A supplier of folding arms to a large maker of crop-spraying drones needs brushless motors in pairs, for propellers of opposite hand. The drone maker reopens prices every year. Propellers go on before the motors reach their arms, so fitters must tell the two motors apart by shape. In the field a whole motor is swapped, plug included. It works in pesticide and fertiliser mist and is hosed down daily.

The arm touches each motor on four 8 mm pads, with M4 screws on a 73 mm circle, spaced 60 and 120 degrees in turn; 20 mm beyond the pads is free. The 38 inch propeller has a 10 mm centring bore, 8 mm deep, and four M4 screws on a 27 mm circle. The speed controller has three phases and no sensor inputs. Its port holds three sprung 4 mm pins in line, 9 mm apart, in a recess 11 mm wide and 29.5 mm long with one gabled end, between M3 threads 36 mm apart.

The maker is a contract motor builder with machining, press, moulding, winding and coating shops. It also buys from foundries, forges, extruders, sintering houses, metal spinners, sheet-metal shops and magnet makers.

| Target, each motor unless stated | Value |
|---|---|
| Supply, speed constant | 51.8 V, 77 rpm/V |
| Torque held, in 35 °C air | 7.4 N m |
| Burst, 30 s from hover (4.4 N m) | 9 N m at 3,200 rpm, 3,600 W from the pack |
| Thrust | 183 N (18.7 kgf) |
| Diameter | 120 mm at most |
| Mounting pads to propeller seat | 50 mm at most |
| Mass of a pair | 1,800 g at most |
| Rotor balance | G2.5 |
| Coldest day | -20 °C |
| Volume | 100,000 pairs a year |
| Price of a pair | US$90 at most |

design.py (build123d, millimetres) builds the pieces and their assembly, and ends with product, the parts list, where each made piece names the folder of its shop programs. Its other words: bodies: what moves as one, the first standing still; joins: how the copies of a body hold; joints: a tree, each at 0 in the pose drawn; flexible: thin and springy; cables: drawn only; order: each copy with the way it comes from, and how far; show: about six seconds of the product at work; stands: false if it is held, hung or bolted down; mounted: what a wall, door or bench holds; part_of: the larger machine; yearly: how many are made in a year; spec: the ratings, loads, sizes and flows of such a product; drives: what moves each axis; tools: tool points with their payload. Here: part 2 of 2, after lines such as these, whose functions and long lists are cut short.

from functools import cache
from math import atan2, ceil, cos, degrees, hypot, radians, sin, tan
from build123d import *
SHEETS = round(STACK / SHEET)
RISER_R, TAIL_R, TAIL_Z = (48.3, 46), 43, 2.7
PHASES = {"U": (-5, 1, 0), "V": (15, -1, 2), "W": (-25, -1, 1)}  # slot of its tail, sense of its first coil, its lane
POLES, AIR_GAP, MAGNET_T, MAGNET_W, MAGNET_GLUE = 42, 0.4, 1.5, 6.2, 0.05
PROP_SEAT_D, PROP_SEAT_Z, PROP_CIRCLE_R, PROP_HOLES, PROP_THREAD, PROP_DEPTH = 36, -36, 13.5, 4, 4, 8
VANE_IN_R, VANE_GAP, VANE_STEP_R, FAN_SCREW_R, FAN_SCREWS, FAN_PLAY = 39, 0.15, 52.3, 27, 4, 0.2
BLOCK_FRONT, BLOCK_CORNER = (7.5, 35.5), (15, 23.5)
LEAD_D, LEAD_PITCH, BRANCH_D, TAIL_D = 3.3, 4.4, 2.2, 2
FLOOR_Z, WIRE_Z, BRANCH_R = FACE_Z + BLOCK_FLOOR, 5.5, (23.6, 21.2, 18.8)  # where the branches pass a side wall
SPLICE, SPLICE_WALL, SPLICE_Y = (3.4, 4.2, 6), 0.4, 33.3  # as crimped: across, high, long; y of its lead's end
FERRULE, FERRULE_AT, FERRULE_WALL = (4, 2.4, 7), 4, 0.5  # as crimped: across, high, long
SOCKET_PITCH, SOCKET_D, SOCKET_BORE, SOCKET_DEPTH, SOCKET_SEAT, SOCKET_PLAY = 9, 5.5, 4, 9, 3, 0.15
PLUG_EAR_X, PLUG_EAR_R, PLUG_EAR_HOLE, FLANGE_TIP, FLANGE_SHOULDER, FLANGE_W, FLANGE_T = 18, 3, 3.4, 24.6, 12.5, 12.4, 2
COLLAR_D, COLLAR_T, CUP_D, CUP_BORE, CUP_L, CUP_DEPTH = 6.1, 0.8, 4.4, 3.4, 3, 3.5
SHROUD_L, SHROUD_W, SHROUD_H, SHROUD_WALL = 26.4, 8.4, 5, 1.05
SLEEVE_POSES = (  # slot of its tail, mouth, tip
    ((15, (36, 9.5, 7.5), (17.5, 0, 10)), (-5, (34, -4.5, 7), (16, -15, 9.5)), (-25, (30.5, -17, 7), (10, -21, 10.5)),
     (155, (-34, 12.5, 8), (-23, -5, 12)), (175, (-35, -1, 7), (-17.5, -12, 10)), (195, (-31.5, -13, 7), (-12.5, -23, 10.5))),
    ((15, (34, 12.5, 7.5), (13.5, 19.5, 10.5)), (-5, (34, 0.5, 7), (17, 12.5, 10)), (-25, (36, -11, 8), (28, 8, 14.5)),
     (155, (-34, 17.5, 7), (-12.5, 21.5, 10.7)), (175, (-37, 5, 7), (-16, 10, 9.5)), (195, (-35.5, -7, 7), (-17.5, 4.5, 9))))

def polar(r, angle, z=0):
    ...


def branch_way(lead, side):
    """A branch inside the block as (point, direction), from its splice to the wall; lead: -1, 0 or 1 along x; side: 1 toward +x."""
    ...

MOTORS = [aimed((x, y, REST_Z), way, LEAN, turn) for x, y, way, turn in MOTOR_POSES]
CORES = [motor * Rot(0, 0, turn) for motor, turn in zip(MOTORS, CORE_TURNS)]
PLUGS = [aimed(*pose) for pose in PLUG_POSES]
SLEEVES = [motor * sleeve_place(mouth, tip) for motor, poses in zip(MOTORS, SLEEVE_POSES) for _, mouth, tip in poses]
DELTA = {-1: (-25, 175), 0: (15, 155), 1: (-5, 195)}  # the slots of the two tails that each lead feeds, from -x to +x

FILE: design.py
LEAD_ROUTES = (
    (((-45.5, 60, 46), (-27.5, 59, 58.5), (-20, 50.5, 72), (-14.5, 44.5, 84), (-13, 40, 97), (-15.5, 33, 107)),
     ((-41.5, 57.5, 48.5), (-24, 49.5, 65.5), (-16.5, 42.5, 72.5), (-9.5, 39.5, 83.5), (-7, 39, 95.5), (-8.5, 38, 104.5), (-15, 33, 114)),
     ((-40, 53.5, 44), (-25.5, 58, 52.5), (-15, 53.5, 68.5), (-11, 48.5, 84.5), (-13, 42, 106), (-17, 35, 118.5), (-17.5, 28.5, 131.5))),
    (((18.5, 20.5, 48), (24, 30, 64), (27.5, 34.5, 71.5), (34.5, 42.5, 82), (34.5, 44, 89.5), (28.5, 42.5, 100.5), (26, 38, 112.5), (18.5, 31, 119)),
     ((20.5, 25.5, 47.5), (25, 36.5, 57.5), (31, 37.5, 67), (33, 30, 87), (35.5, 37, 101.5), (32, 41, 109.5), (25, 41, 114.5), (14.5, 35.5, 115.5)),
     ((25.5, 27.5, 46.5), (30, 40, 51), (33.5, 44.5, 59), (37, 46, 69.5), (37, 50.5, 84.5), (32.5, 50.5, 97), (22.5, 45, 104), (11.5, 36.5, 104))))
BRANCH_ROUTES = (  # for each sleeve: the side at which the branch enters it, and its way there in the motor's frame
    ((-1, ((18.5, 15.5, 3.5), (25, 16.5, 3.5), (31.5, 17, 4), (36, 15.5, 5.5), (37, 12.5, 7))),
     (-1, ((19.5, 15, 6.5), (25, 8, 5), (30.5, 4, 5), (33.5, 1, 5.5), (34.5, -2, 6.5))),
     (-1, ((18, 10.5, 6), (25, -2, 4), (30, -9.5, 4), (32.5, -13, 5.5), (32, -15, 6.5))),
     (1, ((-18, 16, 4), (-22.5, 16.5, 3.5), (-28, 17.5, 4), (-32, 17, 5.5), (-33.5, 15.5, 7))),
     (1, ((-20.5, 17, 6), (-27.5, 13.5, 5.5), (-33, 9.5, 5.5), (-35.5, 6, 6), (-36, 2.5, 6.5))),
     (1, ((-17.5, 8.5, 5), (-25, 1, 4.5), (-30.5, -4.5, 4.5), (-32.5, -7.5, 5.5), (-32.5, -10.5, 6.5)))),
    ((1, ((17, 13, 7), (23.5, 11, 6.5), (30.5, 7.5, 4.5), (34.5, 7.5, 5), (35.5, 9.5, 6.5))),
     (-1, ((19, 10.5, 2.5), (25.5, 5.5, 1), (36, 5.5, 3.5), (38, 3, 4.5), (37, 1, 6))),
     (1, ((18, 7.5, 5.5), (24.5, -2, 5), (28.5, -9, 4), (32.5, -14, 4), (35, -13.5, 6.5))),
     (1, ((-17.5, 18.5, 3.5), (-25, 21.5, 3.5), (-34, 24, 3.5), (-37, 21, 4), (-36.5, 19, 6))),
     (1, ((-17.5, 19.5, 6), (-28, 14, 4.5), (-37, 11.5, 3.5), (-40, 8.5, 4.5), (-39.5, 6.5, 6))),
     (1, ((-20.5, 10.5, 4.5), (-30, 5.5, 4), (-36.5, 0, 3.5), (-40, -4, 4), (-38.5, -6.5, 6)))))


def on(place, *point):
    return (place * Pos(*point)).position


def heading(place, *way):
    return on(place, *way) - place.position


def cable(d, first, route, last):
    """A wire of the fixed body: its first and last points with their directions, and between them the points of its route."""
    points = [first[-1][0], *map(Vector, route), last[0][0]]
    free = [(b, (b - a).normalized() + (c - b).normalized()) for a, b, c in zip(points, points[1:], points[2:])]
    return {"d": d, "finish": "black rubber", "through": [["stators", list(p), list(way.normalized())] for p, way in (*first, *free, *last)]}


def cables(k):
    motor, core, plug = MOTORS[k], CORES[k], PLUGS[k]
    for lead, route in zip(DELTA, LEAD_ROUTES[k]):
        out = [on(motor, lead * LEAD_PITCH, y, WIRE_Z) for y in (SPLICE_Y, BLOCK_FRONT[1])]
        behind = [on(plug, lead * SOCKET_PITCH, 0, -FLANGE_T - z) for z in (SHROUD_H, COLLAR_T)]
        yield cable(LEAD_D, [(p, out[1] - out[0]) for p in out], route, [(p, heading(plug, 0, 0, 1)) for p in behind])
    for (slot, _, _), sleeve, (side, route) in zip(SLEEVE_POSES[k], SLEEVES[6 * k:], BRANCH_ROUTES[k]):
        lead = next(lead for lead, slots in DELTA.items() if slot in slots)
        out = [(on(motor, p), heading(motor, way)) for p, way in branch_way(lead, 1 if slot < 90 else -1)]
        branch_end, tail_end = ([(on(sleeve, x, y * BRANCH_D / 2, 0), heading(sleeve, 1, 0, 0)) for x in (0, FERRULE_AT)] for y in (side, -side))
        yield cable(TAIL_D, [(on(core, polar(TAIL_R + 2.5, slot, TAIL_Z - 0.5)), heading(core, polar(-1, slot, 0.6)))], [], tail_end)
        yield cable(BRANCH_D, out, [on(motor, *p) for p in route], branch_end)


def copies(k, piece, count=1):
    """Names of a piece's copies in motor k."""
    return [f"{piece}-{k * count + n + 1}" for n in range(count)]


def one(k, piece):
    return f"{piece}-{k + 1}"


SIDES = ("left", "right")


def cover(k):
    return f"{SIDES[k].title()} junction cover-1"


def magnets(k):
    return copies(k, "North magnet", POLES // 2) + copies(k, "South magnet", POLES // 2)


def windings(k):
    return [name for phase in PHASES for name in copies(k, f"Winding {phase}", 2)]


def rotor(k):
    single = ("Rotor cap", "Shaft", "Rotor ring", "Magnet spacer", "Fan cover", "Balancing putty", "Wave washer", "Retaining washer", "Shaft screw",
              "Thrust bearing inner ring", "Main bearing inner ring")
    return [one(k, piece) for piece in single] + magnets(k) + copies(k, "Fan screw", FAN_SCREWS)


def joins(k):
    sheets, carrier = copies(k, "Lamination", SHEETS), one(k, "Carrier")
    pairs = [("Thrust bearing outer ring", "Carrier", "glue"), ("Main bearing outer ring", "Carrier", "glue"), ("Hub cap", "Carrier", "snap"),
             ("Shaft", "Rotor cap", "press"), ("Rotor ring", "Rotor cap", "press"), ("Magnet spacer", "Rotor ring", "glue"), ("Balancing putty", "Rotor cap", "glue"),
             ("Junction potting", "Junction base", "glue"), ("Crossover ring", "Carrier", "glue"),
             ("Plug potting", "Plug body", "glue"), ("Plug seal", "Plug body", "snap")]
    locked = [(one(k, "Shaft screw"), one(k, "Shaft")), *[(screw, one(k, "Rotor cap")) for screw in copies(k, "Fan screw", FAN_SCREWS)],
              *[(screw, carrier) for screw in copies(k, "Junction screw", 2)]]
    return [*[[one(k, a), one(k, b), how] for a, b, how in pairs],
            *[[screw, into, "glue"] for screw, into in locked],  # thread locker; no drive torque passes through these screws
            *[[a, b, "glue"] for a, b in zip([carrier, *sheets], sheets)],
            *[[sheet, carrier, "glue"] for sheet in sheets[10:-5:10]],
            [one(k, "Crossover ring"), sheets[-1], "glue"],
            *[[winding, sheets[0], "linked"] for winding in windings(k)],  # wound on the whole stack's teeth and varnished there
            *[[magnet, one(k, "Rotor ring"), "glue"] for magnet in magnets(k)],  # the epoxy covers the whole bore, against rust
            *[[magnet, one(k, "Rotor cap"), "glue"] for magnet in magnets(k)],  # in the comb's slots
            *[[splice, one(k, "Junction potting"), "glue"] for splice in copies(k, "Lead splice", 3)],
            *[[socket, one(k, "Plug potting"), "glue"] for socket in copies(k, "Socket", 3)],
            *[[a, b, "glue"] for a, b in zip(copies(k, "Joint sleeve", 6), copies(k, "Joint ferrule", 6))],  # shrunk on with its adhesive lining
            [cover(k), one(k, "Junction base"), "glue"]]


def order(k):
    motor, plug, side = MOTORS[k], PLUGS[k], SIDES[k]

    def put(names, place, way, travel):
        return {"put": [one(k, n) if "-" not in n and "@" not in n else n for n in names], "from": list(heading(place, *way)), "travel": travel}

    up, down = (0, 0, 1), (0, 0, -1)
    sheets = copies(k, "Lamination", SHEETS)
    core = [{"put": sheets[:1]}, *[put([sheet], motor, down, 5) for sheet in sheets[1:]], put(["Crossover ring"], motor, down, 5),
            *[{"put": [winding], "in_place": "wound"} for winding in windings(k)]]
    junction = [{"put": [one(k, "Junction base")]}, put(copies(k, "Lead splice", 3), motor, up, 10), put([cover(k)], motor, up, 10), {"put": [one(k, "Junction potting")], "in_place": "poured"}]
    connector = [{"put": [one(k, "Plug body")]}, put(copies(k, "Socket", 3), plug, down, 20), {"put": [one(k, "Plug potting")], "in_place": "poured"}, put(["Plug seal"], plug, up, 12)]
    bell = [{"put": [one(k, "Rotor cap")]}, put(["Shaft"], motor, down, 50), put(["Rotor ring"], motor, up, 12), put(magnets(k), motor, up, 22),
            put(["Magnet spacer"], motor, up, 10), put(["Fan cover"], motor, down, 20), put(copies(k, "Fan screw", FAN_SCREWS), motor, down, 15),
            {"put": [one(k, "Balancing putty")], "in_place": "poured"}, put(["Wave washer"], motor, up, 35)]
    tips = [tip[2] for _, _, tip in SLEEVE_POSES[k]]  # the lowest goes in first
    splices = [step for _, ferrule, sleeve, place in sorted(zip(tips, copies(k, "Joint ferrule", 6), copies(k, "Joint sleeve", 6), SLEEVES[6 * k:]))
               for step in ({"group": sleeve, "steps": [{"put": [ferrule]}, put([sleeve], place, (1, 0, 0), 12)]}, put([f"@{sleeve}"], motor, up, 15))]
    steps = [{"put": [one(k, "Carrier")]}, {"group": f"{side} core", "steps": core}, put([f"@{side} core"], motor, down, 30),
             {"group": f"{side} junction", "steps": junction}, put([f"@{side} junction"], motor, up, 15), put(copies(k, "Junction screw", 2), motor, up, 15), *splices,
             put(["Thrust bearing outer ring", "Thrust bearing inner ring"], motor, up, 15), put(["Main bearing outer ring", "Main bearing inner ring"], motor, down, 15),
             {"group": f"{side} rotor", "steps": bell}, put([f"@{side} rotor"], motor, down, 40),
             put(["Retaining washer"], motor, up, 10), put(["Shaft screw"], motor, up, 15), put(["Hub cap"], motor, up, 10)]
    # Leads and branches are spliced and soldered before either potting is poured, so plug and block go in as one loom
    return [{"group": f"{side} motor", "steps": steps}, {"put": [f"@{side} motor"], "from": [0, 0, 1], "travel": 80},
            {"group": f"{side} plug", "steps": connector}, put([f"@{side} plug"], plug, up if k == 0 else down, 30)]


BLACK = "#17181a plastic"
THRUST_BEARING, MAIN_BEARING = [{"bought": f"BEARING {number}", "finish": "stainless steel"} for number in (629, 6001)]  # stainless, sealed, C3
MAGNET = {"bought": "NdFeB arc magnet N42SH 18 x 6.2 x 1.5, magnetised radially, nickel plated", "finish": "nickel", "material": "NdFeB", "grams": 1.25}
POTTING = {"bought": "potting resin, black flexible epoxy, class 155", "finish": BLACK, "material": "epoxy resin"}
product = {
    "name": "Brushless drone motor 10018, 77 rpm/V, a pair",
    "yearly": 100000,
    "pieces": {
        "Carrier": {"folder": "carrier", "material": "aluminium 6063-T6", "finish": "aluminium"},
        "Lamination": {"folder": "lamination", "material": "electrical steel M270-35A", "finish": "#55703f paint"},
        "Crossover ring": {"folder": "crossover_ring", "material": "PPS-GF40", "finish": BLACK},
        **{f"Winding {phase}": {"folder": f"winding_{phase.lower()}", "material": "copper", "finish": "copper"} for phase in PHASES},
        "Thrust bearing outer ring": THRUST_BEARING, "Thrust bearing inner ring": THRUST_BEARING,
        "Main bearing outer ring": MAIN_BEARING, "Main bearing inner ring": MAIN_BEARING,
        "Wave washer": {"bought": "wave washer 16.8 x 12.3 x 0.25, 3 waves, 2 high, 40 N at 1.5", "finish": "stainless steel", "material": "stainless spring steel 301", "grams": 0.2, "flexible": True},
        "Hub cap": {"folder": "hub_cap", "material": "rubber EPDM", "finish": "black rubber"},
        "Rotor cap": {"folder": "rotor_cap", "material": "aluminium 6061-T6", "finish": "#222426 paint"},
        "Shaft": {"folder": "shaft", "material": "stainless steel 420", "finish": "stainless steel"},
        "Rotor ring": {"folder": "rotor_ring", "material": "mild steel S235", "finish": "#222426 paint"},
        "North magnet": MAGNET, "South magnet": MAGNET,
        "Magnet spacer": {"folder": "magnet_spacer", "material": "PA6-GF30", "finish": BLACK},
        "Fan cover": {"folder": "fan_cover", "material": "PA6-GF30", "finish": BLACK},
        "Fan screw": {"bought": "ISO7380 M2.5x6", "finish": "stainless steel"},
        "Balancing putty": {"bought": "balancing putty, filled epoxy resin", "finish": "#2f6f8f plastic", "material": "epoxy resin", "grams": 0.13},
        "Retaining washer": {"folder": "retaining_washer", "material": "stainless steel 420", "finish": "stainless steel"},
        "Shaft screw": {"bought": "ISO7380 M5x10", "finish": "stainless steel"},
        "Junction base": {"folder": "junction_base", "material": "PA6-GF30 V0", "finish": BLACK},
        "Left junction cover": {"folder": "left_junction_cover", "material": "PA6-GF30 V0", "finish": BLACK},
        "Right junction cover": {"folder": "right_junction_cover", "material": "PA6-GF30 V0", "finish": BLACK},
        "Lead splice": {"bought": "crimp splice terminal, tinned copper, 6 to 10 mm2, 100 A", "finish": "tin", "material": "copper", "grams": 0.23},
        "Junction potting": POTTING | {"grams": 1.2},
        "Junction screw": {"bought": "ISO7380 M2.5x6", "finish": "blackened steel"},  # stainless, blackened
        "Joint sleeve": {"bought": "heat-shrink splice sleeve 6 x 22, sleeve and adhesive lining for 150 C", "finish": "black rubber", "material": "polyolefin", "grams": 0.15},
        "Joint ferrule": {"bought": "crimp splice terminal, tinned copper, 2.5 to 4 mm2, 60 A", "finish": "tin", "material": "copper", "grams": 0.28},
        "Plug body": {"folder": "plug_body", "material": "PBT-GF30 V0", "finish": BLACK},
        "Plug seal": {"folder": "plug_seal", "material": "silicone", "finish": "black rubber"},
        "Plug potting": POTTING | {"grams": 0.6},
        "Socket": {"folder": "socket", "material": "brass C360", "finish": "gold"},
    },
    "bodies": {"stators": ["Carrier-1", "Carrier-2"], **{f"{side} rotor": rotor(k) for k, side in enumerate(SIDES)}},
    "joins": joins(0) + joins(1),
    "joints": [{"name": f"{side} spin", "type": "hinge", "on": "stators", "moves": f"{side} rotor", "at": list(motor.position), "axis": list(heading(motor, 0, 0, 1))}
               for side, motor in zip(SIDES, MOTORS)],
    "drives": [{"joint": f"{side} spin", "by": [windings(k)[0], magnets(k)[0]], "rated": 7.4, "peak": 9, "speed": 23900, "brake": False} for k, side in enumerate(SIDES)],
    "tools": [{"on": one(k, "Rotor cap"), "at": list(on(motor, 0, 0, PROP_SEAT_Z)), "payload_kg": 18.7} for k, motor in enumerate(MOTORS)],  # full thrust, along the shaft
    "cables": [*cables(0), *cables(1)],
    "order": order(0) + order(1),
    "show": [{"move": {"left spin": 180, "right spin": -180}, "seconds": 2}, {"move": {"left spin": 1440, "right spin": -1440}, "seconds": 4, "steady": True}],
    "stands": False,
    "mounted": ["Carrier-1", "Carrier-2"],
    "part_of": "spraying drone",
    "spec": {"grams": 1512, "volts": 51.8, "watts": 3600,  # the mass is the pair's, the power each motor's
             "loads": [{"on": one(k, "Rotor cap"), "newtons": 183, "way": list(heading(motor, 0, 0, -1)), "at": list(on(motor, 0, 0, PROP_SEAT_Z))} for k, motor in enumerate(MOTORS)]},
}
